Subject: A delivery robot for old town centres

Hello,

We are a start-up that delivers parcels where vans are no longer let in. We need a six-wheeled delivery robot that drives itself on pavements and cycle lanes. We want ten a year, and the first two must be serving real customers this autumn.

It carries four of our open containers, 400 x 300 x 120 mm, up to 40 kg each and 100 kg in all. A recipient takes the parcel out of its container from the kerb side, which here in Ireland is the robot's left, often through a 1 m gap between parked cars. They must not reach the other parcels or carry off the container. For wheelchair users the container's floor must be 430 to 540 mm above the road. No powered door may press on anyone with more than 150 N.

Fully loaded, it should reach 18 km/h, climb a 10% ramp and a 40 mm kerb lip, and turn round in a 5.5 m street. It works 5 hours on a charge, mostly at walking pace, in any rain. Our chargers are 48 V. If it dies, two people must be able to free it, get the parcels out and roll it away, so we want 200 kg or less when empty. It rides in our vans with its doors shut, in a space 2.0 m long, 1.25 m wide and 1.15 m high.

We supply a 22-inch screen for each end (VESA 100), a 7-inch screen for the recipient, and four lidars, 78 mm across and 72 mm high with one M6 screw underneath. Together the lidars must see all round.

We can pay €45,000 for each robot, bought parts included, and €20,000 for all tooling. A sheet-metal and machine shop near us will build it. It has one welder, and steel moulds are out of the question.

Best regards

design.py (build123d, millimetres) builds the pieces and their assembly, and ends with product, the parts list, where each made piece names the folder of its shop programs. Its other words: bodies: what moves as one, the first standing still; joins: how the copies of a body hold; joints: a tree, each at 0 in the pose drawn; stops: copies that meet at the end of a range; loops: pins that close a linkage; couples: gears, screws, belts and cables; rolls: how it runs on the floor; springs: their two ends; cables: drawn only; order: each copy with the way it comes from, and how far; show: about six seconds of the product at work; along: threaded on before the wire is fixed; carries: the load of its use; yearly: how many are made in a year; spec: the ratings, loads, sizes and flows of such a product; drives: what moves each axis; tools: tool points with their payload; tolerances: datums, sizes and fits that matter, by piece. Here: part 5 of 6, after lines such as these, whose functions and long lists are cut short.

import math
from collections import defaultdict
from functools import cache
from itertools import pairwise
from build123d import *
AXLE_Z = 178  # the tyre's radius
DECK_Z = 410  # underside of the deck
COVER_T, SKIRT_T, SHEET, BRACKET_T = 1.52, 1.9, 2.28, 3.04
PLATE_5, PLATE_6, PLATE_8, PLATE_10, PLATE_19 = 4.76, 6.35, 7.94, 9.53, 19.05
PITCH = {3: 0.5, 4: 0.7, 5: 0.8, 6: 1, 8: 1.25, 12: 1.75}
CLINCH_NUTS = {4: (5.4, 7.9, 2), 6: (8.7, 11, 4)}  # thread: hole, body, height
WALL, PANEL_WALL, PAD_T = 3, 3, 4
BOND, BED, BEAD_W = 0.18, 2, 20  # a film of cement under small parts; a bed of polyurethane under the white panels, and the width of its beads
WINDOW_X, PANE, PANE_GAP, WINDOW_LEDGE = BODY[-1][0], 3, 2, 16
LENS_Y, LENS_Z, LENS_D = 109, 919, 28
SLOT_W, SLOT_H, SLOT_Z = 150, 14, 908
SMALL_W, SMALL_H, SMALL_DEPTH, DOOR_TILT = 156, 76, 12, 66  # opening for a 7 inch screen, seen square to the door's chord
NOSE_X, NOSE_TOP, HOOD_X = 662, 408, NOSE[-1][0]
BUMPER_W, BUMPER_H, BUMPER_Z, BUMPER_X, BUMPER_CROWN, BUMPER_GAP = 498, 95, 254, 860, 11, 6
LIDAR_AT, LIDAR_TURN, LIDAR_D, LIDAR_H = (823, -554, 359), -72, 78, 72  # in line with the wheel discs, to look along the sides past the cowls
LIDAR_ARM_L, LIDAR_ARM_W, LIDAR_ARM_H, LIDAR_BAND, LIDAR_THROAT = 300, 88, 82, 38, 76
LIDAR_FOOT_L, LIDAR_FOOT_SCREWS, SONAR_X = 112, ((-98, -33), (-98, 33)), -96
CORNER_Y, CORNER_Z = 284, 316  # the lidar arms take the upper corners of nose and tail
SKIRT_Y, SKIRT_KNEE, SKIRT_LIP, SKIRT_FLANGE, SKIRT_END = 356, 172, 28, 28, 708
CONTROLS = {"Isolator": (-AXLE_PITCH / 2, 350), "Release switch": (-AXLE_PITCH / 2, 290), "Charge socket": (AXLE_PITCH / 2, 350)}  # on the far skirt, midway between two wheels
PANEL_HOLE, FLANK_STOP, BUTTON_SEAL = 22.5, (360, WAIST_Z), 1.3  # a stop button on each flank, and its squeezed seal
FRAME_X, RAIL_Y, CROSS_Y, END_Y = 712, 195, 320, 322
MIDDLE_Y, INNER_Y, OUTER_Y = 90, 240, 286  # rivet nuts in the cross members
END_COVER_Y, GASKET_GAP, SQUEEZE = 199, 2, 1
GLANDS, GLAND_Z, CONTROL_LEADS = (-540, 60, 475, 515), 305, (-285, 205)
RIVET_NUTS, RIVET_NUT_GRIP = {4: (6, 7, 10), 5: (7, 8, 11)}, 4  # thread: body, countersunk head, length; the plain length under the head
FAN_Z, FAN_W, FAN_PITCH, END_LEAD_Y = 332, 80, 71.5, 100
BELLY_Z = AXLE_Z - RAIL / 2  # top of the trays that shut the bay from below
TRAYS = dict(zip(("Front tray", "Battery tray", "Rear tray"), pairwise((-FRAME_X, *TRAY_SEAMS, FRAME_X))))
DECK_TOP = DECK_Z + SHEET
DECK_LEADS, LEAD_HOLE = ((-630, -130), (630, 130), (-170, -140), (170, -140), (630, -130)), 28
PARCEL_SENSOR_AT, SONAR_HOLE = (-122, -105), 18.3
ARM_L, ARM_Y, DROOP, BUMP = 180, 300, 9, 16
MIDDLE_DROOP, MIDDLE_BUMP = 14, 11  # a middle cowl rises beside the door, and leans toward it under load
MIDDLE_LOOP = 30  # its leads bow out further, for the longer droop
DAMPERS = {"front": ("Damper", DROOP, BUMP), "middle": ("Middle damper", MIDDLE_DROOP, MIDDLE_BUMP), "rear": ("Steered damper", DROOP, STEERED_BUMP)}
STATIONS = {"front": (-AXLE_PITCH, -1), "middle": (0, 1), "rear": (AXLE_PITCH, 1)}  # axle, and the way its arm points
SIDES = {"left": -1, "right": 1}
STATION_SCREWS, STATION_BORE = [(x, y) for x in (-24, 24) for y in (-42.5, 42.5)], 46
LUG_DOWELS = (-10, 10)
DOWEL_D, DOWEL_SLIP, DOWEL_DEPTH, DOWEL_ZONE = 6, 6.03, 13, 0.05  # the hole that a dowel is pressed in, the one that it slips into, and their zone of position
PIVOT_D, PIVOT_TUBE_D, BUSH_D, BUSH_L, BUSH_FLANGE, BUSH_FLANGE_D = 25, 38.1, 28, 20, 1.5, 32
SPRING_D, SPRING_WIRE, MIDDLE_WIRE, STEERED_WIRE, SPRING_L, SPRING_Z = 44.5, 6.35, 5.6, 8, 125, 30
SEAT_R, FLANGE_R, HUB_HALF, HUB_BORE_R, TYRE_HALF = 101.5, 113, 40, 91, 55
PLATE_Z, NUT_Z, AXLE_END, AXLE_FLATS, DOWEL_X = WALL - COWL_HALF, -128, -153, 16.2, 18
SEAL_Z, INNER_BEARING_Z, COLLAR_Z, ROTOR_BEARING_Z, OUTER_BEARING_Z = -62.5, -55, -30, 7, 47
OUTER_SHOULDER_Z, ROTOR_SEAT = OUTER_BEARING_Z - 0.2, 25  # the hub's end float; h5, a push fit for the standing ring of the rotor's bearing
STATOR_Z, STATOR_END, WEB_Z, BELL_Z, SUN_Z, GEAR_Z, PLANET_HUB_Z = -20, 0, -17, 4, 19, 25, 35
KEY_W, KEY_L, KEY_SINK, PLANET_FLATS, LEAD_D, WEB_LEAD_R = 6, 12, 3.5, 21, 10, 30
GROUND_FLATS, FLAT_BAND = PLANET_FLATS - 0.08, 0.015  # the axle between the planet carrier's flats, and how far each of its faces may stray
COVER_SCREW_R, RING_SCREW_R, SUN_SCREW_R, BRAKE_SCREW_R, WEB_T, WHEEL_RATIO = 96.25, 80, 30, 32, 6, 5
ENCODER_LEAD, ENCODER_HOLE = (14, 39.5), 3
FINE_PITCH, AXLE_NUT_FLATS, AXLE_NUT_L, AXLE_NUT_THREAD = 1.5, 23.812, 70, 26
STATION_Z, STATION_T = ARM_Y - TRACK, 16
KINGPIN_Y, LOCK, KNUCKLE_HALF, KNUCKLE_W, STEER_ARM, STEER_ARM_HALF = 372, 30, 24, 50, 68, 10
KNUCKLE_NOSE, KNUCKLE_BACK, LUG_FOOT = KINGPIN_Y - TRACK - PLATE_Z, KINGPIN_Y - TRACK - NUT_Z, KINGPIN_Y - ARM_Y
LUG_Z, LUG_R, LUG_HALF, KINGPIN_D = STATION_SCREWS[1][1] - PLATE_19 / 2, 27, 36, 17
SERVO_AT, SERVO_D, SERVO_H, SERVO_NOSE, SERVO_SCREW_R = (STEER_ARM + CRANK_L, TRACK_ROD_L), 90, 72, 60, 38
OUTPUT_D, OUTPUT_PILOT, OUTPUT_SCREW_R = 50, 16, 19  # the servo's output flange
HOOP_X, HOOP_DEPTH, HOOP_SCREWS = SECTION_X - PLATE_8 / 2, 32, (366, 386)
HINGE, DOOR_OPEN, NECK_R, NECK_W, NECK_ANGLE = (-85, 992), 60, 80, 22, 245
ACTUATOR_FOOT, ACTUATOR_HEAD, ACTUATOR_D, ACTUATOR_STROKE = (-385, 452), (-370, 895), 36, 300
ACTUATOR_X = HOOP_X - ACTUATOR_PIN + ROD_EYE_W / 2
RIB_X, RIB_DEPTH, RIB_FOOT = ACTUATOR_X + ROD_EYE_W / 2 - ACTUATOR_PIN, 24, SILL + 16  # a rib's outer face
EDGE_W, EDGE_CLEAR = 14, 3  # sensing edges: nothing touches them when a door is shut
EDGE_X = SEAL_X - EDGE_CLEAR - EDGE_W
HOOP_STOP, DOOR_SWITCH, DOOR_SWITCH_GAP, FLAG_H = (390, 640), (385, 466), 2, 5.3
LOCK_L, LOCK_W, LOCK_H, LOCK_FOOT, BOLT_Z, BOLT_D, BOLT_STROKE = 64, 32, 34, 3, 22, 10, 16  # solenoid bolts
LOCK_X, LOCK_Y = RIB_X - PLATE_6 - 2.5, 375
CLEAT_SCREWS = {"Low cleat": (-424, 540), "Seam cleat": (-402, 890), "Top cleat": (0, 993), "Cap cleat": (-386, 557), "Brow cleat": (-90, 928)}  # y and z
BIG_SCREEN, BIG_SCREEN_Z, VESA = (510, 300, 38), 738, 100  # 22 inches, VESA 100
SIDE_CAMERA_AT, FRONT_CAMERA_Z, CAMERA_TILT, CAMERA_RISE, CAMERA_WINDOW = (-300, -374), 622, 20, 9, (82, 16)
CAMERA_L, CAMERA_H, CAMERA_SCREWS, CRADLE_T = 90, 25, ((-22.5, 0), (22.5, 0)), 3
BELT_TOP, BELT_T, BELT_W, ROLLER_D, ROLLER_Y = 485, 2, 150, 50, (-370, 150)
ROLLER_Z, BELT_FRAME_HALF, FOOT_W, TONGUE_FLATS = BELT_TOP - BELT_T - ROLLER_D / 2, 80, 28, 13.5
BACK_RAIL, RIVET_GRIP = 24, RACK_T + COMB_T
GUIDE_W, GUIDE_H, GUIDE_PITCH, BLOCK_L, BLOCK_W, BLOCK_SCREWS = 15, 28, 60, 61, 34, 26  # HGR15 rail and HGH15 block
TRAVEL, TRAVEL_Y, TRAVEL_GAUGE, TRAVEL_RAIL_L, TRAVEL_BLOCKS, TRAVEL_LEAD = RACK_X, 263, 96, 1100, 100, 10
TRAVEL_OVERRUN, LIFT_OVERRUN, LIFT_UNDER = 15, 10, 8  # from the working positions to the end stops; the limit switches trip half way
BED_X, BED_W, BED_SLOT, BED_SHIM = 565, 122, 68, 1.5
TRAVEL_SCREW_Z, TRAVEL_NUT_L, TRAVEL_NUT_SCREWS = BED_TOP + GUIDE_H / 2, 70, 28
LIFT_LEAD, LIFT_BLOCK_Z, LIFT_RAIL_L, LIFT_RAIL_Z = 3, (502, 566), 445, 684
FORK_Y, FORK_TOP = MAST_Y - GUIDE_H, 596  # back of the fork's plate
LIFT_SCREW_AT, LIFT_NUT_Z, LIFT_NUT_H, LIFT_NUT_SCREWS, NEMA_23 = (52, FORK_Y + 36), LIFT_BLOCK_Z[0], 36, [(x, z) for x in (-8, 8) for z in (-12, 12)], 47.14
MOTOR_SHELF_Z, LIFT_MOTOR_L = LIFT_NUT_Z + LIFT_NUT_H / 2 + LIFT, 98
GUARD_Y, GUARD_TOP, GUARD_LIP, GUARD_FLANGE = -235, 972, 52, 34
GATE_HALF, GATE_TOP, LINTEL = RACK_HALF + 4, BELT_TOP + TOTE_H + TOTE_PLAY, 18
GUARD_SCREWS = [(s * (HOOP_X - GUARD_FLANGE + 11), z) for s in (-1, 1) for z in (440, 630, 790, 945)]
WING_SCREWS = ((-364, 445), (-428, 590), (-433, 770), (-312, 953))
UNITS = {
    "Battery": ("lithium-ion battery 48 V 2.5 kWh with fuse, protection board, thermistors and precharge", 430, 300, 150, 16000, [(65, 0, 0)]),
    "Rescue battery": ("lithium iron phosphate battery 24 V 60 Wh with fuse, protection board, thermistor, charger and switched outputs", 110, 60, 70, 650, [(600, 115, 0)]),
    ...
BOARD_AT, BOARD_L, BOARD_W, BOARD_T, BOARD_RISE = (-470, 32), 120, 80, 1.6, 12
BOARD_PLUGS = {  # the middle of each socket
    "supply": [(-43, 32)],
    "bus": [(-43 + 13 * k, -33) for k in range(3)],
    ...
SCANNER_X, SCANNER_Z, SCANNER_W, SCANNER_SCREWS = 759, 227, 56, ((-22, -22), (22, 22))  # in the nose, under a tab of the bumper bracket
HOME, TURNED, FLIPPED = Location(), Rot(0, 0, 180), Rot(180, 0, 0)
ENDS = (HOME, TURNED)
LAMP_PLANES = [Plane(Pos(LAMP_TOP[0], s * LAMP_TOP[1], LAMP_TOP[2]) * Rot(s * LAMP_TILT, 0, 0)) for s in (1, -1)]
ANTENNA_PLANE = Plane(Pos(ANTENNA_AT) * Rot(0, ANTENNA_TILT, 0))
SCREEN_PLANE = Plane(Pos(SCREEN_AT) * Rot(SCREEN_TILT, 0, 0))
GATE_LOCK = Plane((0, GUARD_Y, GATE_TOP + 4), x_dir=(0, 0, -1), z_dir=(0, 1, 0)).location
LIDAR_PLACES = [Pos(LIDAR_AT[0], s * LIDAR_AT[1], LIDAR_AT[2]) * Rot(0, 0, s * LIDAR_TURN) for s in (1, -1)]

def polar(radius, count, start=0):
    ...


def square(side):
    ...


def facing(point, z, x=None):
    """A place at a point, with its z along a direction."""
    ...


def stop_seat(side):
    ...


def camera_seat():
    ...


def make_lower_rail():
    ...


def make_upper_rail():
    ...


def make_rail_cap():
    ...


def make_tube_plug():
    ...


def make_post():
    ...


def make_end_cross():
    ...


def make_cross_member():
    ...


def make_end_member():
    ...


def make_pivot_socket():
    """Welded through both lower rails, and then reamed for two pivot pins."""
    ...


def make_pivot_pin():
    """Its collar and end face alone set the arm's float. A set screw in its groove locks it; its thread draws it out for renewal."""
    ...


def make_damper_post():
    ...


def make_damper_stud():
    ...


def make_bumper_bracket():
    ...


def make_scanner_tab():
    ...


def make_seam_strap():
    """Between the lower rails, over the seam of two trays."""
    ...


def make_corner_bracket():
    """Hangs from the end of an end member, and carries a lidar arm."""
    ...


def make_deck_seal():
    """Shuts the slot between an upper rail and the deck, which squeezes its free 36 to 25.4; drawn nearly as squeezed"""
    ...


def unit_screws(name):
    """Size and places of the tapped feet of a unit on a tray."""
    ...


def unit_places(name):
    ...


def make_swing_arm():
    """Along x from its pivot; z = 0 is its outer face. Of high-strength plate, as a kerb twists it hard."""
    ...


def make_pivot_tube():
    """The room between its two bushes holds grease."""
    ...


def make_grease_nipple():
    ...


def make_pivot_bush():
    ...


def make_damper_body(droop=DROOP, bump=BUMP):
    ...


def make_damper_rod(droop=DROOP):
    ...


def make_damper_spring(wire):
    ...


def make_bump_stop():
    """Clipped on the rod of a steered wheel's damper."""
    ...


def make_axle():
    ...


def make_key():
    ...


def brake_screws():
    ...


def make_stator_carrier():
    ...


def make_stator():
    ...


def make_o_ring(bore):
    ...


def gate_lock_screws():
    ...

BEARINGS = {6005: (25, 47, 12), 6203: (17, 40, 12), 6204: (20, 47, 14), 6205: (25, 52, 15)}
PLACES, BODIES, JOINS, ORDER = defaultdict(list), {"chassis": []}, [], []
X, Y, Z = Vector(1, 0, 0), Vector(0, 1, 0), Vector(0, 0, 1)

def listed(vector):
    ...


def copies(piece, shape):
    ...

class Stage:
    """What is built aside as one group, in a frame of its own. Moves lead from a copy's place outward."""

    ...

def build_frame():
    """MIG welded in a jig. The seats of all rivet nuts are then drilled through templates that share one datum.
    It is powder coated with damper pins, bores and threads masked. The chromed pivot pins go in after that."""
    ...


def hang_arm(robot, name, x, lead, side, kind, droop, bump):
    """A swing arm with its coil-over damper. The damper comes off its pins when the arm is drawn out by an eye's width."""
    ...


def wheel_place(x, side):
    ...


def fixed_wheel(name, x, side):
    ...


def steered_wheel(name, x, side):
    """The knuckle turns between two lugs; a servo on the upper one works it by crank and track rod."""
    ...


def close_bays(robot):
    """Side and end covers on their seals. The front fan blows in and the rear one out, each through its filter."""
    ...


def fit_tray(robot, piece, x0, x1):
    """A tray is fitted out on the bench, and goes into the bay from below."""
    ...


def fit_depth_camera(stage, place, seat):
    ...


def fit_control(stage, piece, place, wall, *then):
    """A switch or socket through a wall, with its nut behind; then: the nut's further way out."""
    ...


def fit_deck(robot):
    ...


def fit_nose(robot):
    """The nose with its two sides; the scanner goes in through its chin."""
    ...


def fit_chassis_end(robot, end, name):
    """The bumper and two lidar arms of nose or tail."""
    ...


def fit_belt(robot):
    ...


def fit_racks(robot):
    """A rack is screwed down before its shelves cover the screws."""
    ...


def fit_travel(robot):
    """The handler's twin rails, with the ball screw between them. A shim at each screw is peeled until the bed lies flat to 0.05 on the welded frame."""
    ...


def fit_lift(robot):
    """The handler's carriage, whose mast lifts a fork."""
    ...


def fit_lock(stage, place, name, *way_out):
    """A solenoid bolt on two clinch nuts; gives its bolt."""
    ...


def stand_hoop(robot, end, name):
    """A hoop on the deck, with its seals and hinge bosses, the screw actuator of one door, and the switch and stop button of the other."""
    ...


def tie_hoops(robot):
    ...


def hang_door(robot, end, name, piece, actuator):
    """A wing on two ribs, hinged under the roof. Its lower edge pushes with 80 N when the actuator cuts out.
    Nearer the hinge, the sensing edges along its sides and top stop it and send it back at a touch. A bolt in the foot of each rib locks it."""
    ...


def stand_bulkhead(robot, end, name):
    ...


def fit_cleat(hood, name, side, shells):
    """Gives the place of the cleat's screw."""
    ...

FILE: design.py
def fit_hood(robot, end, name):
    """Cap and white panels are bonded in a jig, and go on as one. Nine screws in wide holes hold the hood, and free it for service.
    Lamps, cameras, sonars and the small screen are bedded in silicone, which is cut to change them."""
    hood = Stage(f"{name} hood", end)
    cap = hood.put(f"{name.capitalize()} cap")
    pane = hood.put("Window", 40 * X, at=Plane.YZ.offset(WINDOW_X + BOND).location, glue=cap)
    hood.put("Round camera", 50 * X, at=facing((WINDOW_X - 8, LENS_Y, LENS_Z), X), glue=cap)
    if name == "front":
        hood.put("Forward camera", -70 * X, at=Plane.YZ.offset(WINDOW_X - 43).location * Pos(0, SLOT_Z), glue=cap)
        fit_depth_camera(hood, facing((WINDOW_X + BOND, 0, FRONT_CAMERA_Z), -X, -Y), pane)
    else:
        hood.put("Antenna", 30 * ANTENNA_PLANE.z_dir, at=ANTENNA_PLANE.location, glue=cap)
    bed = hood.bed("Hood bed", [HOME], glue=cap)
    roof = hood.put("Roof", 130 * Z, glue=bed)
    to_hoop, to_wall, to_brow = [fit_cleat(hood, "Top cleat", -1, roof)], [], []
    for side, hand, plane in zip((-1, 1), ("", "mirrored "), LAMP_PLANES):
        flank = hood.put(f"{hand}flank".capitalize(), 100 * side * Y, glue=bed)
        hood.put(f"{hand}cheek".capitalize(), 100 * side * Y, glue=bed)
        to_hoop += [fit_cleat(hood, "Low cleat", side, flank), fit_cleat(hood, "Seam cleat", side, [flank, roof])]
        to_wall += [fit_cleat(hood, "Cap cleat", side, cap)]
        to_brow += [fit_cleat(hood, "Brow cleat", side, cap)]
        hood.put("Button seal", 10 * side * Y, at=stop_seat(side))
        fit_control(hood, "Stop button", stop_seat(side) * Pos(0, 0, BUTTON_SEAL), PANEL_WALL + BUTTON_SEAL + 0.05)
        lamp = Stage(f"{name} {hand}lamp", end * plane.location)
        base = lamp.put(f"{hand}lamp base".capitalize(), at=plane.location.inverse(), glue=cap)
        lamp.put("Lamp ring", 20 * Z, glue=base)
        lamp.put("Lamp lid", 20 * Z, glue=lamp.put("Lamp lens", 30 * Z, glue=base))
        hood.take(lamp, 40 * plane.z_dir)
    robot.take(hood, 600 * Plane(end).x_dir)
    robot.screws("Flanged screw M5x16", [seat * Pos(0, 0, PLATE_8) for seat in to_hoop])
    for side, seat in zip((-1, 1), to_wall):
        way_out = -300 * X, -40 * side * Y, -340 * X, 200 * side * Y  # past the rack, and through a doorway
        robot.screws("Flanged screw M5x10", [seat * Pos(0, 0, SHEET)], then=[Vector(hood.way(move)) for move in way_out])
    robot.screws("Flanged screw M5x10", [seat * Pos(0, 0, SHEET) for seat in to_brow], then=[-600 * Plane(end).x_dir, 150 * Z])


def fit_guard(robot):
    for s, piece in ((1, "Guard wing"), (-1, "Mirrored guard wing")):
        wing = Stage(piece.lower())
        sheet = wing.put(piece)
        wing.each("Clinch nut M4", 10 * Y, [facing((x, GUARD_Y + COVER_T, z), Y) for x, z in GUARD_SCREWS if s * x > 0], press=sheet)
        robot.take(wing, 100 * Y + 8 * Z, -50 * s * X, 600 * Z)
        robot.screws("Button screw M4x8", [facing((s * (HOOP_X - COVER_T), y, z), -s * X) for y, z in WING_SCREWS], then=[-110 * s * X, 100 * Z, -250 * Y])
    wall = Stage("guard")
    sheet = wall.put("Guard")
    wall.each("Clinch nut M4", -10 * Y, [screw * Pos(0, 0, -COVER_T) * FLIPPED for screw in gate_lock_screws()], press=sheet)
    fit_lock(wall, GATE_LOCK, "gate bolt", 60 * Y)
    robot.take(wall, 620 * Z)
    robot.screws("Button screw M4x8", [facing((x, GUARD_Y - COVER_T, z), -Y) for x, z in GUARD_SCREWS])


def fit_body(robot, hoops, actuators, door_seals):
    ridges = tie_hoops(robot)
    for end, name in zip(ENDS, ("rear", "front")):
        stand_bulkhead(robot, end, name)
        fit_hood(robot, end, name)
    fit_guard(robot)
    hang_door(robot, HOME, "left", "Screen door", actuators[0])
    hang_door(robot, TURNED, "right", "Plain door", actuators[1])
    edges = []
    for k, (end, name) in enumerate(zip(ENDS, SIDES)):
        eaves = Stage(f"{name} roof edge", end)
        edges.append(eaves.put("Roof edge", glue=hoops))
        eaves.put("Roof seal", -20 * Z, glue=[edges[-1], door_seals[k][0], door_seals[1 - k][1]])  # its ends are bonded to the door seals
        robot.take(eaves, 14 * Plane(end).y_dir, 40 * Z)
    beds = [robot.bed("Ridge bed", [end], glue=ridge)[0] for end, ridge in zip(ENDS, ridges)]
    robot.put("Roof strip", 40 * Z, glue=[*beds, *edges])


def build_robot():
    robot = Stage("robot")
    robot.take(build_frame())
    for station, (x, lead) in STATIONS.items():
        for hand, side in SIDES.items():
            hang_arm(robot, f"{station} {hand}", x, lead, side, *DAMPERS[station])
    for station, (x, lead) in STATIONS.items():
        for hand, side in SIDES.items():
            name = f"{station} {hand}"
            robot.take((steered_wheel if station == "rear" else fixed_wheel)(name, x, side), 120 * side * Y)
            robot.screws("Cap screw M8x25", [facing((x + u, side * (ARM_Y - PLATE_10), AXLE_Z + v), -side * Y) for u, v in STATION_SCREWS], f"{name} arm")
    close_bays(robot)
    for piece, span in TRAYS.items():
        fit_tray(robot, piece, *span)
    fit_deck(robot)
    fit_nose(robot)
    fit_chassis_end(robot, TURNED, "front")
    robot.put("Tail", 170 * X)
    fit_chassis_end(robot, HOME, "rear")
    fit_racks(robot)
    fit_travel(robot)
    hoops, actuators, door_seals = zip(*[stand_hoop(robot, end, name) for end, name in zip(ENDS, SIDES)])
    for piece, (x, z) in CONTROLS.items():
        fit_control(robot, piece, facing((x, SKIRT_Y, z), Y, X), SKIRT_T, -260 * Z)
    fit_belt(robot)
    fit_lift(robot)
    fit_body(robot, hoops, actuators, door_seals)
    ORDER.extend(robot.steps)


build_robot()


# ---------------------------------------------------------------- harness
# Cables are tied to frame, deck and hoops, and on both sides of each grommet; the ties, and the grommets' pierced membranes, aren't drawn
CABLES, USED = [], defaultdict(int)
POWER, SIGNAL, LANE_Z = -1, 1, 328  # power runs along the left of the bay, signals along the right
RED, ORANGE, DARK, BLUE = "red rubber", "orange rubber", "black rubber", "blue rubber"


def stop(point, way=None, body="chassis", place=HOME):
    """A point that a cable passes, and its direction there if that is set."""
    at = (place * Pos(point)).position
    return body, at, None if way is None else (place * Pos(Vector(point) + way)).position - at


def wire(d, finish, *stops):
    points = [at for _, at, _ in stops]
    legs = [(b - a).normalized() for a, b in zip(points, points[1:])]
    ways = [before + after if way is None else way for (*_, way), before, after in zip(stops, [legs[0], *legs], [*legs, legs[-1]])]
    CABLES.append({"d": d, "finish": finish, "through": [[body, listed(at), listed(way.normalized())] for (body, at, _), way in zip(stops, ways)]})


def next_free(key):
    USED[key] += 1
    return USED[key] - 1


def plug(name, k=0, way=Z):
    """The next free socket of a unit, or of a row on the vehicle board; of the lamps' row, pair 0 is the left and pair 1 the right."""
    n = next_free((name, k))
    if name in BOARD_PLUGS:
        x, y = BOARD_PLUGS[name][2 * k + n]
        return stop((BOARD_AT[0] + x, BOARD_AT[1] + y, BELLY_Z - SHEET + BOARD_RISE + BOARD_T), way)
    _, length, width, height, *_ = UNITS[name]
    count = (length - 20) // 10
    return stop((n % count * 10 - length / 2 + 15, width / 2 - 8 - n // count * 8, height), way, place=unit_places(name)[k])


def run(d, finish, lane, start, *rest):
    """From a socket along a lane of the bay, over the battery, and on through the stops."""
    a, b = start[1], rest[0][1]
    if abs(b.X - a.X) < 260 and a.X * b.X > 0:
        middle = (a + b) / 2
        between = [stop((middle.X, middle.Y, min(max(a.Z, b.Z) + 50, LANE_Z + 20)))] if rest[0][2].Z < 0 else []
    else:
        n, on = next_free(lane), math.copysign(1, b.X - a.X)
        between = [stop((x, lane * (20 + n % 12 * 9), LANE_Z + 8 + n // 12 * 8), on * X) for x in (a.X + 70 * on, b.X - 70 * on)]
    wire(d, finish, start, *between, *rest)


def bundle(key, point, way, place=HOME):
    """Two stops through a grommet, beside the cables that are in it."""
    n = next_free(key)
    u, v = [(0, 0), *polar(7.5, 8)][n]
    hole = place * facing(point, way)
    return [stop((u, v, z), Z, place=hole) for z in (-16, 18)]


def wire_supply():
    down = lambda name, k=0: plug(name, k, -Z)

    def control(name, u, v):
        """Through a grommet of the right cover to a control on the skirt."""
        x, z = CONTROLS[name]
        through = [stop((CONTROL_LEADS[x > 0] + u, RAIL_Y + y, GLAND_Z + v + rise), Y) for y, rise in ((-65, 22), (-5, 0), (28, 0))]
        return [*through, stop((x + u, SKIRT_Y - 40, z), Y)]

    run(8, RED, POWER, plug("Battery"), *control("Isolator", -4.5, 2))
    run(8, RED, POWER, plug("Fuse box"), *control("Isolator", 4.5, 2))
    run(8, DARK, POWER, plug("Battery"), down("Fuse box"))
    run(8, ORANGE, POWER, plug("Battery"), *control("Charge socket", 0, 0))
    for start, end in ((("Fuse box", 0), ("Contactor", 0)), (("Contactor", 0), ("Contactor", 1)), (("Fuse box", 0), ("Contactor", 1))):
        run(8, RED, POWER, plug(*start), down(*end))
    for k in range(2):
        run(4, RED, POWER, plug("Contactor", k), down("Precharge unit"))
    for k in range(3):
        run(9, ORANGE, POWER, plug("Fuse box"), down("Wheel driver", k))
        run(5, BLUE, SIGNAL, plug("Safety controller"), down("Wheel driver", k))
    for name in ("Converter 24 V", "Converter 12 V"):
        run(6, ORANGE, POWER, plug("Fuse box"), down(name))
    for source, names in (("Converter 24 V", ("Safety controller", "Locker controller", "Rescue battery")), ("Converter 12 V", ("Computer", "Router", "Navigation unit", "supply"))):
        for name in names:
            run(6, DARK, POWER, plug(source), down(name))
    for name in ("Router", "Navigation unit", "bus"):
        run(5, BLUE, SIGNAL, plug("Computer"), down(name))
    for name in ("Locker controller", "Safety controller"):
        run(4, BLUE, SIGNAL, plug("bus"), down(name))
    for name, k in (("Contactor", 0), ("Contactor", 1), ("Precharge unit", 0), ("Router", 0), ("Locker controller", 0)):
        run(4, DARK, SIGNAL, plug("Safety controller"), down(name, k))
    run(5, RED, POWER, plug("Rescue battery"), *control("Release switch", 0, -6))
    run(4, DARK, SIGNAL, plug("Safety controller"), *control("Release switch", 0, 8.5))
    for name, k in (*[("Wheel driver", k) for k in range(3)], ("Locker controller", 0)):
        run(4, RED, POWER, plug("Rescue battery"), down(name, k))


def wire_wheels():
    """Through a gland, in a loop to the arm, where a slim sealed plug frees the wheel, down the hollow axle, and out of its collar.
    There the sheaths end, and single cores take the corner"""
    collar = (COLLAR_Z - HUB_HALF) / 2
    leads = (
        (4.5, ORANGE, (0, 1.7), [(-3, 42, collar + 3), (-7, 58, STATOR_Z)]),
        (2, DARK, (-2.3, -1.4), [(0, WEB_LEAD_R, COLLAR_Z + 2), (0, WEB_LEAD_R, WEB_Z)]),
        (2, BLUE, (2.3, -1.4), [(10, 31, collar + 1), (*ENCODER_LEAD, WEB_Z - WEB_T - 3), (*ENCODER_LEAD, WEB_Z - WEB_T + 2), (*ENCODER_LEAD, STATOR_END)]),
    )
    for k, (station, (x, _)) in enumerate(STATIONS.items()):
        for hand, side in SIDES.items():
            arm, out, place = f"{station} {hand} arm", side * Y, wheel_place(x, side)
            hub = f"{station} {hand} knuckle" if station == "rear" else arm
            slack = MIDDLE_LOOP * (station == "middle")
            gland = lambda n, u, v: [stop((GLANDS[n] + u, side * (RAIL_Y + y), GLAND_Z + v + z), out) for y, z in ((-55, 18), (-10, 0), (42, 0))]
            for d, finish, (u, v), inside in leads:
                loop = [stop((GLANDS[k] + slack + u, side * (ARM_Y - 34), GLAND_Z - 45)), stop((x + (GLANDS[k] - x) * 0.7 + slack + u, side * (ARM_Y - 62), AXLE_Z + 42), body=arm)]
                bore = [stop((u, v, z), Z, body, place) for z, body in ((STATION_Z - 16 if hub != arm else NUT_Z - AXLE_NUT_L - 7, arm), (AXLE_END - 3, hub), (collar - 9, hub))]
                rise = stop((u, 13, collar - v / 2), Y, hub, place)
                run(d, finish, POWER, plug("Wheel driver", k), *gland(k, -side * u, v), *loop, *bore, rise, *[stop(p, None, hub, place) for p in inside])
            if station == "rear":
                y, z = side * (KINGPIN_Y - SERVO_AT[1]), AXLE_Z + LUG_Z + PLATE_19 + 45
                for d, finish, source, v in ((5.5, ORANGE, plug("Fuse box"), -1.6), (3, BLUE, plug("Wheel driver", k), 2.8)):
                    run(d, finish, POWER, source, *gland(3, 0, v), stop((x + 30, y, GLAND_Z - 18 + v)), stop((x + SERVO_AT[0] - 36, y, z + v), X, arm))


def wire_ends():
    for end, name in zip(ENDS, ("rear", "front")):
        at = lambda *point, way=None: stop(point, way, place=end)
        out = lambda s: bundle((name, s), (FRAME_X + GASKET_GAP, s * END_LEAD_Y, FAN_Z), X, end)
        up = lambda: bundle(name, (*DECK_LEADS[1], DECK_Z), Z, end)
        for s, place in zip((-1, 1), LIDAR_PLACES):
            way_in = lambda dz: [at(FRAME_X + 32, s * (END_LEAD_Y + 60), FAN_Z + 14 + dz), at(FRAME_X + 19, s * CORNER_Y, LIDAR_AT[2] + dz, way=s * Y), arm(-170, 0, dz)]
            arm = lambda *point, way=None: stop(point, way, place=end * place)
            run(5, BLUE, SIGNAL, plug("Computer"), *out(s), *way_in(-5), arm(-122, 10, -8), arm(-96, 14.5, -26), arm(-70, 12, -32, way=X), arm(-LIDAR_D / 2, 0, -32, way=X))
            run(4, DARK, SIGNAL, plug("sonars"), *out(s), *way_in(8), arm(-118, 0, 10), arm(SONAR_X, 0, SHEET + 24 - LIDAR_ARM_H / 2, way=-Z))
            lamp = lambda *point, way=None: stop(point, way, place=end * LAMP_PLANES[s > 0].location)
            run(4, DARK, SIGNAL, plug("lamps", Plane(end).y_dir.Y * s > 0), *up(), at(FRAME_X - 30, s * 150, 620), at(FRAME_X - 60, s * 300, 820), lamp(0, 0, -70, way=Z), lamp(0, 0, -28, way=Z), lamp(20, 0, -16, way=X))
        run(4, DARK, SIGNAL, plug("Safety controller"), *out(-1), at(HOOD_X - 50, -40, BUMPER_Z + 30), at(HOOD_X - 14, 0, BUMPER_Z, way=X), at(HOOD_X, 0, BUMPER_Z, way=X))
        run(3, DARK, SIGNAL, plug("fans"), *out(1), at(FRAME_X + 32, 70, FAN_Z), at(FRAME_X + 14, FAN_W / 2, FAN_Z + 20, way=-Y))
        run(6, BLUE, SIGNAL, plug("Computer"), *up(), at(FRAME_X - 50, 130, 620), at(FRAME_X - SHEET, 130, 680, way=X))
        over = lambda y: [at(FRAME_X - 30, y, 800), at(FRAME_X - 14, y, 878), at(FRAME_X, y, 892, way=X + Z / 2)]
        run(4, BLUE, SIGNAL, plug("Computer"), *up(), *over(135), at(WINDOW_X - 8, LENS_Y, LENS_Z, way=X))
        if name == "front":
            run(4, BLUE, SIGNAL, plug("Computer"), *up(), *over(120), at(WINDOW_X - 43, 70, SLOT_Z, way=X))
            run(4, BLUE, SIGNAL, plug("Computer"), *up(), at(FRAME_X, 130, 520, way=X + Z / 2), at(WINDOW_X - 28, 100, 605), at(WINDOW_X - 21, 45, FRONT_CAMERA_Z + 4, way=-Y))
            run(5, DARK, SIGNAL, plug("Safety controller"), *out(1), at(SCANNER_X - 4, END_LEAD_Y - 6, FAN_Z - 40), at(SCANNER_X, 70, SCANNER_Z - 10), at(SCANNER_X, 25, SCANNER_Z - 25, way=-Y))
        else:
            for unit, y in (("Router", 2), ("Navigation unit", -2)):
                run(4, DARK, SIGNAL, plug(unit), *up(), *over(118 + 2 * y), at(FRAME_X + 14, 40, 908 - 2 * y), stop((0, y, -12), Z, place=ANTENNA_PLANE.location))


def through_deck(k):
    return bundle({0: "front", 1: "rear"}.get(k, k), (*DECK_LEADS[k], DECK_Z), Z)


def wire_load_space():
    floor, edge = DECK_TOP + 9, TRAVEL_Y + BED_W / 2 + 14
    up = through_deck
    round_bed = lambda s, dy=0: [stop((s * (FRAME_X - 24), INNER_Y - 40, floor + 12)), stop((s * (FRAME_X - 26), edge - 30, floor + 2)), stop((s * BED_X, edge + dy, floor), -s * X)]
    camera = lambda end: stop((-CAMERA_L / 2, 0, 12), X, place=end * Pos(*SIDE_CAMERA_AT, DECK_TOP) * camera_seat())
    actuator = lambda end, name: stop((ACTUATOR_X, ACTUATOR_FOOT[0] + 22, ACTUATOR_FOOT[1] + 50), -Y, f"{name} door actuator", end)
    locker = lambda: plug("Locker controller")
    gate = lambda x: [stop((x, GUARD_Y + dy, floor + 8), -Y) for dy in (30, -75)]  # beside the belt, under the container
    run(4, BLUE, SIGNAL, plug("Computer"), *up(2), stop((-258, GUARD_Y + 30, floor + 6)), stop((-262, -300, floor + 6)), stop((-330, -335, floor + 6)), stop((-372, -350, floor + 10)), camera(HOME))
    run(4, BLUE, SIGNAL, plug("Computer"), *up(1), *round_bed(1, 30), stop((420, edge + 30, floor), -X), camera(TURNED))  # outboard of the chain
    run(5, DARK, POWER, locker(), *up(3), *gate(140), stop((ACTUATOR_X - 15, -330, floor + 40)), actuator(HOME, "left"))
    run(5, DARK, POWER, locker(), *up(0), *round_bed(-1, 8), stop((-330, edge + 8, floor), X), stop((-ACTUATOR_X - 25, edge + 6, 480)), actuator(TURNED, "right"))
    run(5, DARK, POWER, locker(), *up(3), *gate(112), stop((108, -375, ROLLER_Z - 6)), stop((96, -410, ROLLER_Z)), stop((BELT_FRAME_HALF + 1, ROLLER_Y[0] - 10, ROLLER_Z), Y))
    run(6, DARK, POWER, locker(), *up(1), stop((BED_X + 72, TRAVEL_Y - 80, floor + 35)), stop((BED_X + 72, TRAVEL_Y - 20, TRAVEL_SCREW_Z), Y))
    for s, k in ((-1, 2), (1, 3)):
        run(4, DARK, POWER, locker(), *up(k), *gate(s * 126), stop((s * (LOCK_X - LOCK_L / 2), LOCK_W / 2 - LOCK_Y, DECK_TOP + BOLT_Z), -Y))
    behind_guard = lambda x, *heights: [stop((x, GUARD_Y + 40, floor + 30)), *[stop((x, GUARD_Y + 14, z), Z) for z in heights]]
    run(4, DARK, POWER, locker(), *up(2), *behind_guard(-196, 540, 610), stop((-150, GUARD_Y + 14, GATE_TOP + 45), X), stop((-LOCK_W / 2, GUARD_Y + BOLT_Z, GATE_TOP + 40), X))
    x, y = LIFT_SCREW_AT
    # The lift's lead rolls in a cable chain beside the bed; the chain's links aren't drawn
    # The chain's bend moves half as far as the carriage, and at either end stop some straight length is left in both runs.
    lane, bend, clamp, spare = edge + 4, 36, 36, 30
    turn = clamp + (TRAVEL + TRAVEL_OVERRUN) / 2 + spare
    chain = [stop((0, lane, floor), X), stop((turn, lane, floor), X), stop((turn + bend, lane, floor + bend), Z), stop((turn, lane, floor + 2 * bend), -X)]
    mast = [stop(point, way, "carriage") for point, way in (((clamp, lane, floor + 2 * bend), -X), ((17, y + 34, 540), Z), ((17, y + 34, 700), Z), ((x + 38, y + 28, MOTOR_SHELF_Z - 10), Z), ((x + 52, y + 10, MOTOR_SHELF_Z + 35), Z), ((x + 28.5, y, MOTOR_SHELF_Z + 62), -X))]
    run(7, DARK, POWER, locker(), *up(0), *round_bed(-1), *chain, *mast)
    run(4, DARK, SIGNAL, locker(), stop((*PARCEL_SENSOR_AT, DECK_Z - 24), Z))
    x = -RIB_X - 9
    hinge = [stop((x - 12, -170, 930)), stop((x - 12, HINGE[0], 935)), stop((x - 8, HINGE[0] + 10, 965))]
    neck = [stop(point, body="left door") for point in ((x, -105, 955), (x, -142, 936), (x, -166, 968), (x, -195, 986), (x, -240, 984), (x + 2, -275, 962), (-170, -290, 950))]
    run(4, BLUE, SIGNAL, plug("Computer"), *up(2), *behind_guard(x - 4, 540, 870), *hinge, *neck, stop((-50, 0, -SMALL_DEPTH - 14), X, "left door", SCREEN_PLANE.location))


def wire_guards():
    """Stop buttons, door switches and sensing edges: each has its own two-channel lead to the safety controller. The lead of the right door's locks runs with them."""
    lead = lambda k, *stops: run(4, DARK, SIGNAL, plug("Safety controller"), *through_deck(k), *stops)
    behind_rack = lambda s, z: [stop((s * (FRAME_X - 40), 40, z - 20)), stop((s * (FRAME_X - 40), 320, z)), stop((s * 540, 380, z))]
    for s, k in ((-1, 0), (1, 4)):
        button = (Pos() if s > 0 else TURNED) * stop_seat(s)
        lead(k, *behind_rack(s, 600), stop((s * (FLANK_STOP[0] + 30), 380, FLANK_STOP[1] - 20)), stop((0, 0, -40), Z, place=button))
    for end, name, k in ((TURNED, "left", 2), (HOME, "right", 4)):
        at = lambda *point, way=None, body="chassis": stop(point, way, body, end)
        way_in = lambda n: behind_rack(1, 560 + 5 * n) + [at(330, 384, 550 + 5 * n)] if name == "right" else [at(256, -GUARD_Y - 35, 445 + 5 * n), at(264, 300, 450 + 5 * n)]
        x, door = HOOP_X + PLATE_8 + 12, f"{name} door"
        lead(k, *way_in(0), at(x + 8, 378, 520), at(x - 5, *DOOR_SWITCH[:1], DOOR_SWITCH[1] + 6, way=-Z))
        lead(k, *way_in(1), at(x + 45, 380, 600), at(HOOP_X + 40, *HOOP_STOP, way=-X))
        over = lambda n: [at(x + 4 * n, y, z) for y, z in ((356, 600), (360, 700), (400, 790), (368, 880), (290, 945), (170, 966))]
        lead(k, *way_in(2), *over(0), at(HOOP_X, 125, 968), at(HOOP_X - 14, 110, 1008, way=Z))
        edge = lambda s, y, z: at(s * (EDGE_X + EDGE_W / 2), y, z, way=Z, body=door)
        lead(k, *way_in(3), *over(1), at(HOOP_X, 110, 955), at(EDGE_X + 14, 90, 935), at(EDGE_X + 10, 140, 950, body=door), edge(1, 166, 999))
        under_ribs = [at(s * RIB_X, 300, 946, way=-X, body=door) for s in (1, -1)]
        wire(4, DARK, at(EDGE_X + EDGE_W / 2, 310, 967, way=-Z, body=door), *under_ribs, edge(-1, 310, 967))
    lock = lambda s, x, z, way: stop((s * (LOCK_X - x), LOCK_Y, DECK_TOP + z), way)
    run(4, DARK, POWER, plug("Locker controller"), *through_deck(4), *behind_rack(1, 545), stop((330, 380, 535)), stop((RIB_X, 368, 525)), lock(1, LOCK_L / 2, LOCK_H, -Z))
    wire(4, DARK, lock(1, LOCK_L, 8, -X), lock(-1, LOCK_L, 8, -X))
    # The kerb-side flanks' buttons: the rear one's lead goes behind the rack, the front one's past the left door
    kerb = lambda s: [stop((s * (FLANK_STOP[0] + 30), -380, FLANK_STOP[1] - 20)), stop((0, 0, -40), Z, place=(HOME if s > 0 else TURNED) * stop_seat(-s))]
    lead(4, stop((FRAME_X - 40, -200, 580)), stop((FRAME_X - 40, -320, 600)), stop((540, -380, 600)), *kerb(1))
    lead(2, stop((-256, GUARD_Y + 35, 465)), stop((-264, -300, 470)), stop((-320, -375, 600)), *kerb(-1))


wire_supply()
wire_wheels()
wire_ends()
wire_load_space()
wire_guards()


# ---------------------------------------------------------------- pieces: material and finish of what is made, and what is bought
GREY, WHITE, BLACK, SMOKED = "#45464c paint", "white paint", "black paint", "#0c0d10 plastic"

MADE = [
    ("ASA", GREY, ["Front cap", "Rear cap", "Nose", "Tail", "Bumper", "Cowl half"]),
    ("ASA", WHITE, ["Roof", "Flank", "Mirrored flank", "Cheek", "Mirrored cheek", "Screen door", "Plain door", "Roof strip", "Bezel", "Disc"]),
    ("PC", SMOKED, ["Window", "Screen glass"]),
    ("PA12", GREY, ["Lidar arm", "Mirrored lidar arm", "Nose side", "Mirrored nose side", "Lamp base", "Mirrored lamp base", "Lamp lid"]),
    ("PA12", "black plastic", ["Camera mount", "Screen frame", *CLEAT_SCREWS, "Mirrored low cleat", "Mirrored seam cleat", "Mirrored cap cleat", "Mirrored brow cleat"]),
    ("PETG", "#4020c8 plastic", ["Lamp lens"]),
    ("aluminium 5052-H32", GREY, ["Left skirt", "Right skirt", "Deck", "Hatch", "Lidar foot"]),
    ("aluminium 5052-H32", "aluminium", ["Front tray", "Battery tray", "Rear tray", "End cover", "Bulkhead", "Screen bar", "Belt frame", "Nip guard", "Belt fence", "Rack", "Rack side", "Mirrored rack side", "Shelf", "Guard", "Guard wing", "Mirrored guard wing"]),
    ("aluminium 5052-H32", BLACK, ["Left cover", "Right cover", "Rim ring"]),
    ("aluminium 6061-T6", "aluminium", ["Hoop", "Ridge", "Door rib", "Door stay", "Hinge boss", "Spacer", "Handler bed", "Stator carrier", "Axle spacer", "Rotor bell"]),
    ("aluminium 6061-T6", "black anodised aluminium", ["Hub shell", "Hub cover", "Wheel carrier", "Knuckle", "Lower lug", "Upper lug", "Mirrored upper lug"]),
    ("mild steel S235", BLACK, ["Lower rail", "Upper rail", "Rail cap", "Post", "End cross", "Cross member", "End member", "Seam strap", "Corner bracket", "Bumper bracket", "Scanner tab", "Carriage plate", "Mast", "Mast cap", "Motor shelf", "Fork plate", "Tine"]),
    ("structural steel S355", BLACK, ["Pivot socket", "Damper post", "Pivot tube", "Damper stud"]),
    ("structural steel S355", "zinc steel", ["Crank"]),
    ("wear steel 450 HB", BLACK, ["Swing arm"]),
    ("wear steel 450 HB", "zinc steel", ["Torque plate"]),
    ("alloy steel 42CrMo4", "zinc steel", ["Axle", "Kingpin"]),
    ("alloy steel 42CrMo4", "chrome", ["Pivot pin"]),
    ("steel C45", "zinc steel", ["Axle nut"]),
    ("FR4", "green plastic", ["Vehicle board"]),
]


def bought(name, finish, material, grams=None, threads=None):
    return {"bought": name, "finish": finish, "material": material, **({"grams": grams} if grams else {}), **({"threads": threads} if threads else {})}


def threads(d, points, z0, z1, male=False, pitch=None):
    """Threads along z of a bought piece."""
    return [{"male": male, "d": d, "pitch": pitch or PITCH[d], "from": [x, y, z0], "to": [x, y, z1]} for x, y in points]


AXIS = [(0, 0)]
DAMPER = "coil-over damper 203 long between its eyes, stroke 43, with bump rubber, preload ring and dual-rate spring, 142 free: 25 N/mm down to 125, then 55 N/mm"
MIDDLE_DAMPER = "coil-over damper 212 long between its eyes, stroke 43, with bump rubber, preload ring and dual-rate spring, 152 free: 16 N/mm down to 125, then 50 N/mm"
STEERED_DAMPER = "coil-over damper 203 long between its eyes, stroke 28, with bump rubber, preload ring and dual-rate spring, 142 free: 25 N/mm down to 125, then 160 N/mm"
MOTOR = "frameless outer-rotor motor 48 V 500 W, 3.4 N m, 154 x 20, with 20 magnets and Hall sensors"
GEAR_SET = "planetary gear set 5:1, 182 across, 60 N m"
SERVO = "servo actuator 48 V 100 W with 200:1 planetary gearbox, output flange, power-off brake, driver and absolute output encoder"
ACTUATOR = "screw actuator 24 V 30 W, 120 N, cutting out at 180 N, stroke 300, self-locking to 1000 N, with end switches"
DRUM, IDLER = "drum motor 24 V 40 W, 50 x 156, geared 30:1, with encoder", "crowned idler roller 50 x 156 on sealed bearings"
ARMATURE = "permanent-magnet power-off brake: armature on its diaphragm spring"
ADHESIVE = "polyurethane panel adhesive, laid 2 thick"
TRAVEL_SET = "ball screw 12 x 10 with nut block, end bearings and servo motor 24 V 100 W, power-off brake 1.3 N m, encoder, home switch and two limit switches"
LIFT_SET = "lead screw Tr12 x 3 with nut block and NEMA 23 servo motor 24 V 120 W, power-off brake 1.5 N m, encoder, home switch and two limit switches"
BOLT_LOCK = "solenoid bolt 24 V 10 W, 10 across, stroke 16, thrown by its spring, holds 2000 N, with position contact"
DOOR_SEAL = "self-adhesive gutter seal 10 x 18 with a hollow bulb and a wire core, cut to length"
EDGE_SEAL = "self-adhesive edge seal with a hollow bulb, cut to length"
ROLLER_THREADS = [thread for s in (-1, 1) for thread in threads(8, AXIS, s * (BELT_FRAME_HALF + 2), s * (BELT_FRAME_HALF - 16))]
NECK_THREAD = threads(22, AXIS, 0, -14, male=True, pitch=1)
STANDARDS = {"Cap": "ISO4762", "Button": "ISO7380", "Countersunk": "ISO10642", "Set": "ISO4026"}
BOUGHT = {
    "Tyre": bought("flat-free tyre 14 x 4.50-8 of microcellular polyurethane, 0.34 kg a litre, block tread", "black rubber", "rubber", 2200),
    "Stator": bought(MOTOR, "copper", "electrical steel M270-35A", 1000),
    "Rotor": bought(MOTOR, "steel", "steel", 430),
    "Brake magnet": bought("permanent-magnet power-off brake 24 V 15 W, 9 N m: magnet", "blackened steel", "steel", 330, threads(4, brake_screws(), WEB_Z, WEB_Z + 8)),
    "Brake armature": bought(ARMATURE, "steel", "steel", 110),
    "Brake spring": {**bought(ARMATURE, "blackened steel", "spring steel", 9), "flexible": True},
    "Encoder head": bought("inductive ring encoder 5 V 0.3 W, 96 x 80: reading ring", "green plastic", "FR4", 10),
    "Encoder ring": bought("inductive ring encoder 96 x 80: scale ring", "green plastic", "FR4", 6),
    "Sun gear": bought(GEAR_SET, "steel", "steel", 130),
    "Planet carrier": bought(GEAR_SET, "steel", "steel", 420),
    "Ring gear": bought(GEAR_SET, "blackened steel", "steel", 430, threads(5, polar(RING_SCREW_R, 3), HUB_HALF, PLANET_HUB_Z)),
    "Shim pack": bought("precision shim washers 25 x 31, packed 0.1 to 1 in steps of 0.05", "steel", "spring steel"),
    "Circlip": {**bought("circlip DIN 471 25 x 1.2", "blackened steel", "spring steel"), "flexible": True},
    "Hub seal": bought("shaft lip seal 25 x 42 x 7", "black rubber", "rubber NBR", 12),
    "O-ring": {"bought": "ORING 178.4x2"},
    "Pivot seal": {"bought": f"ORING {BUSH_FLANGE_D}x2"},
    "Grease nipple": bought("grease nipple DIN 71412 A M6", "zinc steel", "steel", None, threads(6, AXIS, 0, -5, male=True)),
    "Bearing cap": bought("rubber-covered sealing cap 32 x 7", "black rubber", "rubber NBR", 8),
    "Tube plug": bought("ribbed plug for square tube 25.4 x 2", "black plastic", "LDPE"),
    "Key": bought("parallel key DIN 6885 A 6 x 6 x 12", "steel", "steel C45"),
    "Pivot bush": bought("flanged bronze plain bearing 25 x 28 x 20", "bronze", "phosphor bronze"),
    "Damper body": bought(DAMPER, "black paint", "aluminium", 220),
    "Damper rod": bought(DAMPER, "chrome", "steel", 150),
    "Damper spring": bought(DAMPER, "black paint", "spring steel", 300),
    "Middle damper body": bought(MIDDLE_DAMPER, "black paint", "aluminium", 220),
    "Middle damper rod": bought(MIDDLE_DAMPER, "chrome", "steel", 150),
    "Middle damper spring": bought(MIDDLE_DAMPER, "black paint", "spring steel", 300),
    "Steered damper body": bought(STEERED_DAMPER, "black paint", "aluminium", 220),
    "Steered damper rod": bought(STEERED_DAMPER, "chrome", "steel", 150),
    "Steered damper spring": bought(STEERED_DAMPER, "black paint", "spring steel", 390),
    "Bump stop": bought(STEERED_DAMPER, "black plastic", "TPU", 18),
    "Steering servo": bought(SERVO, "black paint", "aluminium", 1500, threads(5, polar(SERVO_SCREW_R, 4, 45), LUG_Z + PLATE_19, LUG_Z + PLATE_19 + 9)),
    "Servo shaft": bought(SERVO, "steel", "steel", 250, threads(6, polar(OUTPUT_SCREW_R, 6), PLATE_10 - STEER_ARM_HALF, PLATE_10 - STEER_ARM_HALF + 9)),
    "Track rod": bought("track rod 100 between two rod ends of bore 10", "zinc steel", "steel", 110),
    "Actuator case": bought(ACTUATOR, "aluminium", "aluminium", 750),
    "Actuator rod": bought(ACTUATOR, "chrome", "stainless steel 304", 200),
    "Hinge bush": bought("flanged polymer plain bearing 10 x 12 x 10", "grey plastic", "acetal (POM)"),
    "Door edge": bought("self-adhesive hollow safety sensing edge 14 x 14, 24 V, cut to length", "black rubber", "rubber EPDM", 75),
    "Roof edge": bought("hollow safety sensing edge 35 x 11 with foot, on its aluminium carrier, 24 V, cut to length", "white rubber", "rubber EPDM", 165),
    **{name: bought(DOOR_SEAL, "black rubber", "rubber EPDM", 65) for name in ("Door seal", "Mirrored door seal")},
    "Roof seal": bought("self-adhesive gutter seal 26 x 13 with a hollow bulb and a wire core, cut to length", "black rubber", "rubber EPDM", 45),
    "Sill seal": bought(EDGE_SEAL, "black rubber", "rubber EPDM", 35),
    "Hood seal": bought(EDGE_SEAL, "black rubber", "rubber EPDM", 75),
    "Hatch gasket": bought("self-adhesive closed-cell sponge gasket 3 thick, cut to shape", "black rubber", "foam", 10),
    "Lock case": bought(BOLT_LOCK, "black paint", "aluminium", 130),
    "Lock bolt": bought(BOLT_LOCK, "steel", "stainless steel 420", 45),
    "Switch flag": {"bought": "ISO4017 M8x10", "finish": "zinc steel"},
    "Bed shim": bought("laminated shim washer 6.5 x 20, peeled from 3 thick in layers of 0.05", "steel", "stainless steel 304"),
    "Hoop seal": bought("self-adhesive closed-cell sponge strip 8 x 3, cut to length", "black rubber", "foam", 10),
    "Cover seal": bought("self-adhesive edge seal with a hollow lip, cut to length", "black rubber", "rubber EPDM", 60),
    "Deck seal": bought("self-adhesive closed-cell sponge strip 55 x 10, cut to length and notched", "black rubber", "foam", 80),
    "End gasket": bought("self-adhesive closed-cell sponge gasket 3 thick, cut to shape", "black rubber", "foam", 10),
    **{name: bought(ADHESIVE, "black rubber", "rubber") for name in ("Hood bed", "Rib bed", "Ridge bed")},
    "Door switch": bought("inductive safety switch M12 x 1, 24 V, two outputs, range 4 on steel and 3.2 assured", "steel", "stainless steel 304", 30, threads(12, AXIS, HOOP_X - RIB_X - FLAG_H - DOOR_SWITCH_GAP, -PLATE_8 - 8, male=True, pitch=1)),
    "Switch nut": bought("panel nut M12 x 1", "steel", "stainless steel 304", None, threads(12, AXIS, 0, 4, pitch=1)),
    "Drum axle": bought(DRUM, "steel", "steel", 700, ROLLER_THREADS),
    "Drum shell": bought(DRUM, "zinc steel", "steel", 350),
    "Idler axle": bought(IDLER, "steel", "steel", 250, ROLLER_THREADS),
    "Idler shell": bought(IDLER, "aluminium", "aluminium", 180),
    "Belt": bought("polyurethane conveyor belt 150 x 2 with hinge splice", "#20402c rubber", "rubber", 400),
    "Travel rail": bought(f"linear guide rail HGR15 x {TRAVEL_RAIL_L}", "steel", "steel", 1590),
    "Lift rail": bought(f"linear guide rail HGR15 x {LIFT_RAIL_L}", "steel", "steel", 645),
    "Guide block": bought("linear guide ball block HGH15CA", "steel", "steel", 180, threads(4, square(BLOCK_SCREWS), GUIDE_H, GUIDE_H - 5)),
    "Travel motor": bought(TRAVEL_SET, "black paint", "aluminium", 850),
    "Travel screw": bought(TRAVEL_SET, "steel", "steel", 825),
    "Travel nut": bought(TRAVEL_SET, "steel", "steel", 200, threads(4, [(-TRAVEL_NUT_SCREWS, 0), (TRAVEL_NUT_SCREWS, 0)], GUIDE_H / 2, GUIDE_H / 2 - 5)),
    "Travel bearing": bought(TRAVEL_SET, "black paint", "aluminium", 70),
    "Lift motor": bought(LIFT_SET, "black paint", "aluminium", 1050, threads(4, square(NEMA_23), 0, 6)),
    "Lift screw": bought(LIFT_SET, "steel", "steel", 255),
    "Lift nut": bought(LIFT_SET, "bronze", "phosphor bronze", 150, [{"male": False, "d": 4, "pitch": PITCH[4], "from": [x, FORK_Y - LIFT_SCREW_AT[1], z], "to": [x, FORK_Y - LIFT_SCREW_AT[1] + 6, z]} for x, z in LIFT_NUT_SCREWS]),
    "Lidar": bought("3D lidar, 16 beams, 12 V 8 W", "#0f5c96 paint", "aluminium", 450, threads(6, AXIS, 0, 12)),
    "Sonar": bought("ultrasonic range sensor 12 V 0.5 W, 18 across", "black plastic", "PBT-GF30", 20),
    "Parcel sensor": bought("diffuse photoelectric sensor 24 V 0.5 W, 18 across", "black plastic", "PBT-GF30", 20),
    "Safety scanner": bought("2D safety lidar 24 V 4 W", "black plastic", "PC", 300),
    "Bumper pad": bought("safety bumper switch pad 24 V, 470 x 68", "black rubber", "PVC", 450),
    "Depth camera": bought("depth camera 5 V 3 W", "aluminium", "aluminium", 75, threads(3, CAMERA_SCREWS, CAMERA_H, CAMERA_H - 4)),
    "Forward camera": bought("colour and depth camera 5 V 2 W", "black plastic", "aluminium", 160),
    "Round camera": bought("wide-angle camera 5 V 1 W", "black plastic", "aluminium", 40),
    "Antenna": bought("satellite and cellular antenna, self-adhesive", "black plastic", "ASA", 40),
    "Big screen": bought("open-frame screen 22 inches, 12 V 20 W, VESA 100", "black plastic", "steel", 2400, threads(4, square(VESA), 0, 8)),
    "Small screen": bought("screen 7 inches, 12 V 3 W", "black plastic", "glass", 220),
    "Lamp ring": bought("RGB LED ring 12 V 3 W", "white plastic", "aluminium", 25),
    "Fan": bought("fan 80 x 25 with filter, 12 V 2 W", "black plastic", "PBT-GF30", 90, threads(4, square(FAN_PITCH), 0, 25)),
    "Stop button": bought("emergency stop button, 22 mm, two contacts, 24 V 3 A", "red plastic", "PA6", 50, NECK_THREAD),
    "Isolator": bought("battery isolator switch 60 V 100 A", "red plastic", "PA6", 120, NECK_THREAD),
    "Release switch": bought("key switch, 22 mm, 24 V 10 A, sprung back to run from free wheels and from open doors, with two positive-break contacts", "black plastic", "PA6", 60, NECK_THREAD),
    "Charge socket": bought("charging socket 60 V 20 A with cap", "black plastic", "PA6", 50, NECK_THREAD),
    "Button seal": bought("flat sealing washer 22 x 30 x 1.5", "black rubber", "rubber EPDM"),
    "Panel nut": bought("panel nut M22 x 1", "black plastic", "PA6", None, threads(22, AXIS, 0, 6, pitch=1)),
    **{f"Rivet nut M{d}": bought(f"blind rivet nut M{d}, small countersunk head", "zinc steel", "steel", None, threads(d, AXIS, -RIVET_NUT_GRIP, -length)) for d, (*_, length) in RIVET_NUTS.items()},
    "Cover grommet": bought("membrane grommet, pierced for each lead, for a hole of 28 in sheet of 1.5", "black rubber", "rubber EPDM"),
    "Deck grommet": bought("membrane grommet, pierced for each lead, for a hole of 28 in sheet of 2.3", "black rubber", "rubber EPDM"),
    **{f"Washer M{d}": bought(f"large washer DIN 9021 M{d}", "zinc steel", "steel") for d in (6, 8, 12)},
    **{f"Flanged screw M5x{n}": bought(f"flanged button screw ISO 7380-2 M5 x {n}", "zinc steel", "steel", None, threads(5, AXIS, 0, -n, male=True)) for n in (10, 16)},
    "Fairing screw M5x8": bought("shouldered fairing screw M5 x 8, shoulder 7 x 3", "zinc steel", "steel", None, threads(5, AXIS, -WALL, -8, male=True)),
    "Sealing screw M5x10": bought("button screw M5 x 10 with an O-ring in its head", "steel", "stainless steel 304", None, threads(5, AXIS, 0, -10, male=True)),
    **{name: bought(kind, "black paint" if name in ("Battery", "Rescue battery", "Contactor", "Fuse box") else "aluminium", "aluminium", grams, threads(d := unit_screws(name)[0], unit_screws(name)[1], 0, 2 * d)) for name, (kind, *_, grams, _) in UNITS.items()},
    **{f"Shoulder screw 10x{n}": bought(f"shoulder screw ISO 7379 10 x {n}, M8", "steel", "steel", None, threads(8, AXIS, -n, -n - 13, male=True)) for n in (12, 30)},
    **{f"{ring} ring {size}": {"bought": f"BEARING {size}"} for size in BEARINGS for ring in ("Inner", "Outer")},
    **{name: {"bought": f"{STANDARDS[name.split()[0]]} {name.split()[-1]}"} for name in PLACES if name.split()[0] in STANDARDS and " screw M" in name},
    "Cable gland": {"bought": "GLAND M16"},
    "Nut M16": {"bought": "ISO4035 M16x1.5"},
    "Nut M8": {"bought": "ISO4035 M8"},
    "Lock nut M16": {"bought": "ISO10511 M16x1.5"},
    "Washer M16": {"bought": "ISO7089 M16"},
    "Dowel": {"bought": "ISO2338 6x16"},
    "Rivet": {"bought": f"RIVET 5x{RIVET_GRIP:g}"},
    **{f"Clinch nut M{d}": {"bought": f"CLINCH M{d}"} for d in CLINCH_NUTS},
    "Insert": {"bought": "INSERT M5x8"},
    "Standoff": {"bought": f"STANDOFF M3x{BOARD_RISE}"},
}
PLANNED = {
    "Axle": {"threads": threads(16, AXIS, AXLE_END, NUT_Z - 1, male=True, pitch=FINE_PITCH)},
    "Axle nut": {"threads": threads(16, AXIS, 0, AXLE_NUT_THREAD, pitch=FINE_PITCH)},
}


def dowelled(d, seat, *pairs):
    """Pairs of dowel holes, reamed through the hardened bushes of a jig that their mates share. Seat: a point on the face that they are drilled from."""
    features = [{"at": listed(at), "d": d, "size": "H7", "position": DOWEL_ZONE} for pair in pairs for at in pair]
    return {"general": "ISO 2768-mK", "datums": [listed(seat), *[feature["at"] for feature in features[:2]]], "features": features}


def lug_dowels(hand):
    return dowelled(DOWEL_D, (0, hand * LUG_FOOT, PLATE_19 / 2), [(x, hand * (LUG_FOOT - DOWEL_DEPTH / 2), PLATE_19 / 2) for x in LUG_DOWELS])


TOLERANCES = {
    "Axle": {"general": "ISO 2768-mK", "features": [{"at": listed((s * GROUND_FLATS / 2, 0, (PLANET_HUB_Z + OUTER_SHOULDER_Z) / 2)), "place": FLAT_BAND} for s in (-1, 1)]},
    "Torque plate": dowelled(DOWEL_SLIP, (0, DOWEL_X, PLATE_Z), [(s * DOWEL_X, 0, PLATE_Z + PLATE_5 / 2) for s in (-1, 1)]),
    "Wheel carrier": dowelled(DOWEL_D, (0, DOWEL_X, PLATE_Z), [(s * DOWEL_X, 0, PLATE_Z - DOWEL_DEPTH / 2) for s in (-1, 1)]),
    "Knuckle": dowelled(DOWEL_D, (0, KNUCKLE_NOSE, DOWEL_X), [(s * DOWEL_X, KNUCKLE_NOSE + DOWEL_DEPTH / 2, 0) for s in (-1, 1)]),
    "Swing arm": dowelled(DOWEL_SLIP, (ARM_L, STATION_SCREWS[-1][1], 0), *[[(ARM_L + x, y, -PLATE_10 / 2) for x in LUG_DOWELS] for _, y in STATION_SCREWS[:2]]),
    "Lower lug": lug_dowels(1),
    "Upper lug": lug_dowels(1),
    "Mirrored upper lug": lug_dowels(-1),
}

if __name__ == "__main__":
    assembly = Compound(children=[
        *copies("Lower rail", make_lower_rail()),  # Lower rail
        *copies("Pivot socket", make_pivot_socket()),  # Pivot socket
        *copies("Pivot pin", make_pivot_pin()),  # Pivot pin
        *copies("End cross", make_end_cross()),  # End cross
        *copies("Seam strap", make_seam_strap()),  # Seam strap
        *copies("Post", make_post()),  # Post
        *copies("Upper rail", make_upper_rail()),  # Upper rail
        *copies("Rail cap", make_rail_cap()),  # Rail cap
        *copies("Damper post", make_damper_post()),  # Damper post
        *copies("Cross member", make_cross_member()),  # Cross member
        *copies("End member", make_end_member()),  # End member
        *copies("Tube plug", make_tube_plug()),  # Tube plug
        *copies("Corner bracket", make_corner_bracket()),  # Corner bracket
        *copies("Bumper bracket", make_bumper_bracket()),  # Bumper bracket
        *copies("Scanner tab", make_scanner_tab()),  # Scanner tab
        *copies("Deck seal", make_deck_seal()),  # Deck seal
        *copies("Swing arm", make_swing_arm()),  # Swing arm
        *copies("Pivot tube", make_pivot_tube()),  # Pivot tube
        *copies("Damper stud", make_damper_stud()),  # Damper stud
        *copies("Pivot bush", make_pivot_bush()),  # Pivot bush
        *copies("Pivot seal", make_o_ring(BUSH_FLANGE_D)),  # Pivot seal
        *copies("Grease nipple", make_grease_nipple()),  # Grease nipple
        *copies("Damper body", make_damper_body()),  # Damper body
        *copies("Damper rod", make_damper_rod()),  # Damper rod
        *copies("Damper spring", make_damper_spring(SPRING_WIRE)),  # Damper spring
        *copies("Middle damper body", make_damper_body(MIDDLE_DROOP, MIDDLE_BUMP)),  # Middle damper body
        *copies("Middle damper rod", make_damper_rod(MIDDLE_DROOP)),  # Middle damper rod
        *copies("Middle damper spring", make_damper_spring(MIDDLE_WIRE)),  # Middle damper spring
        *copies("Steered damper body", make_damper_body()),  # Steered damper body
        *copies("Steered damper rod", make_damper_rod()),  # Steered damper rod
        *copies("Steered damper spring", make_damper_spring(STEERED_WIRE)),  # Steered damper spring
        *copies("Bump stop", make_bump_stop()),  # Bump stop
        *copies("Axle", make_axle()),  # Axle
        *copies("Key", make_key()),  # Key
        *copies("Stator carrier", make_stator_carrier()),  # Stator carrier
        *copies("Stator", make_stator()),  # Stator
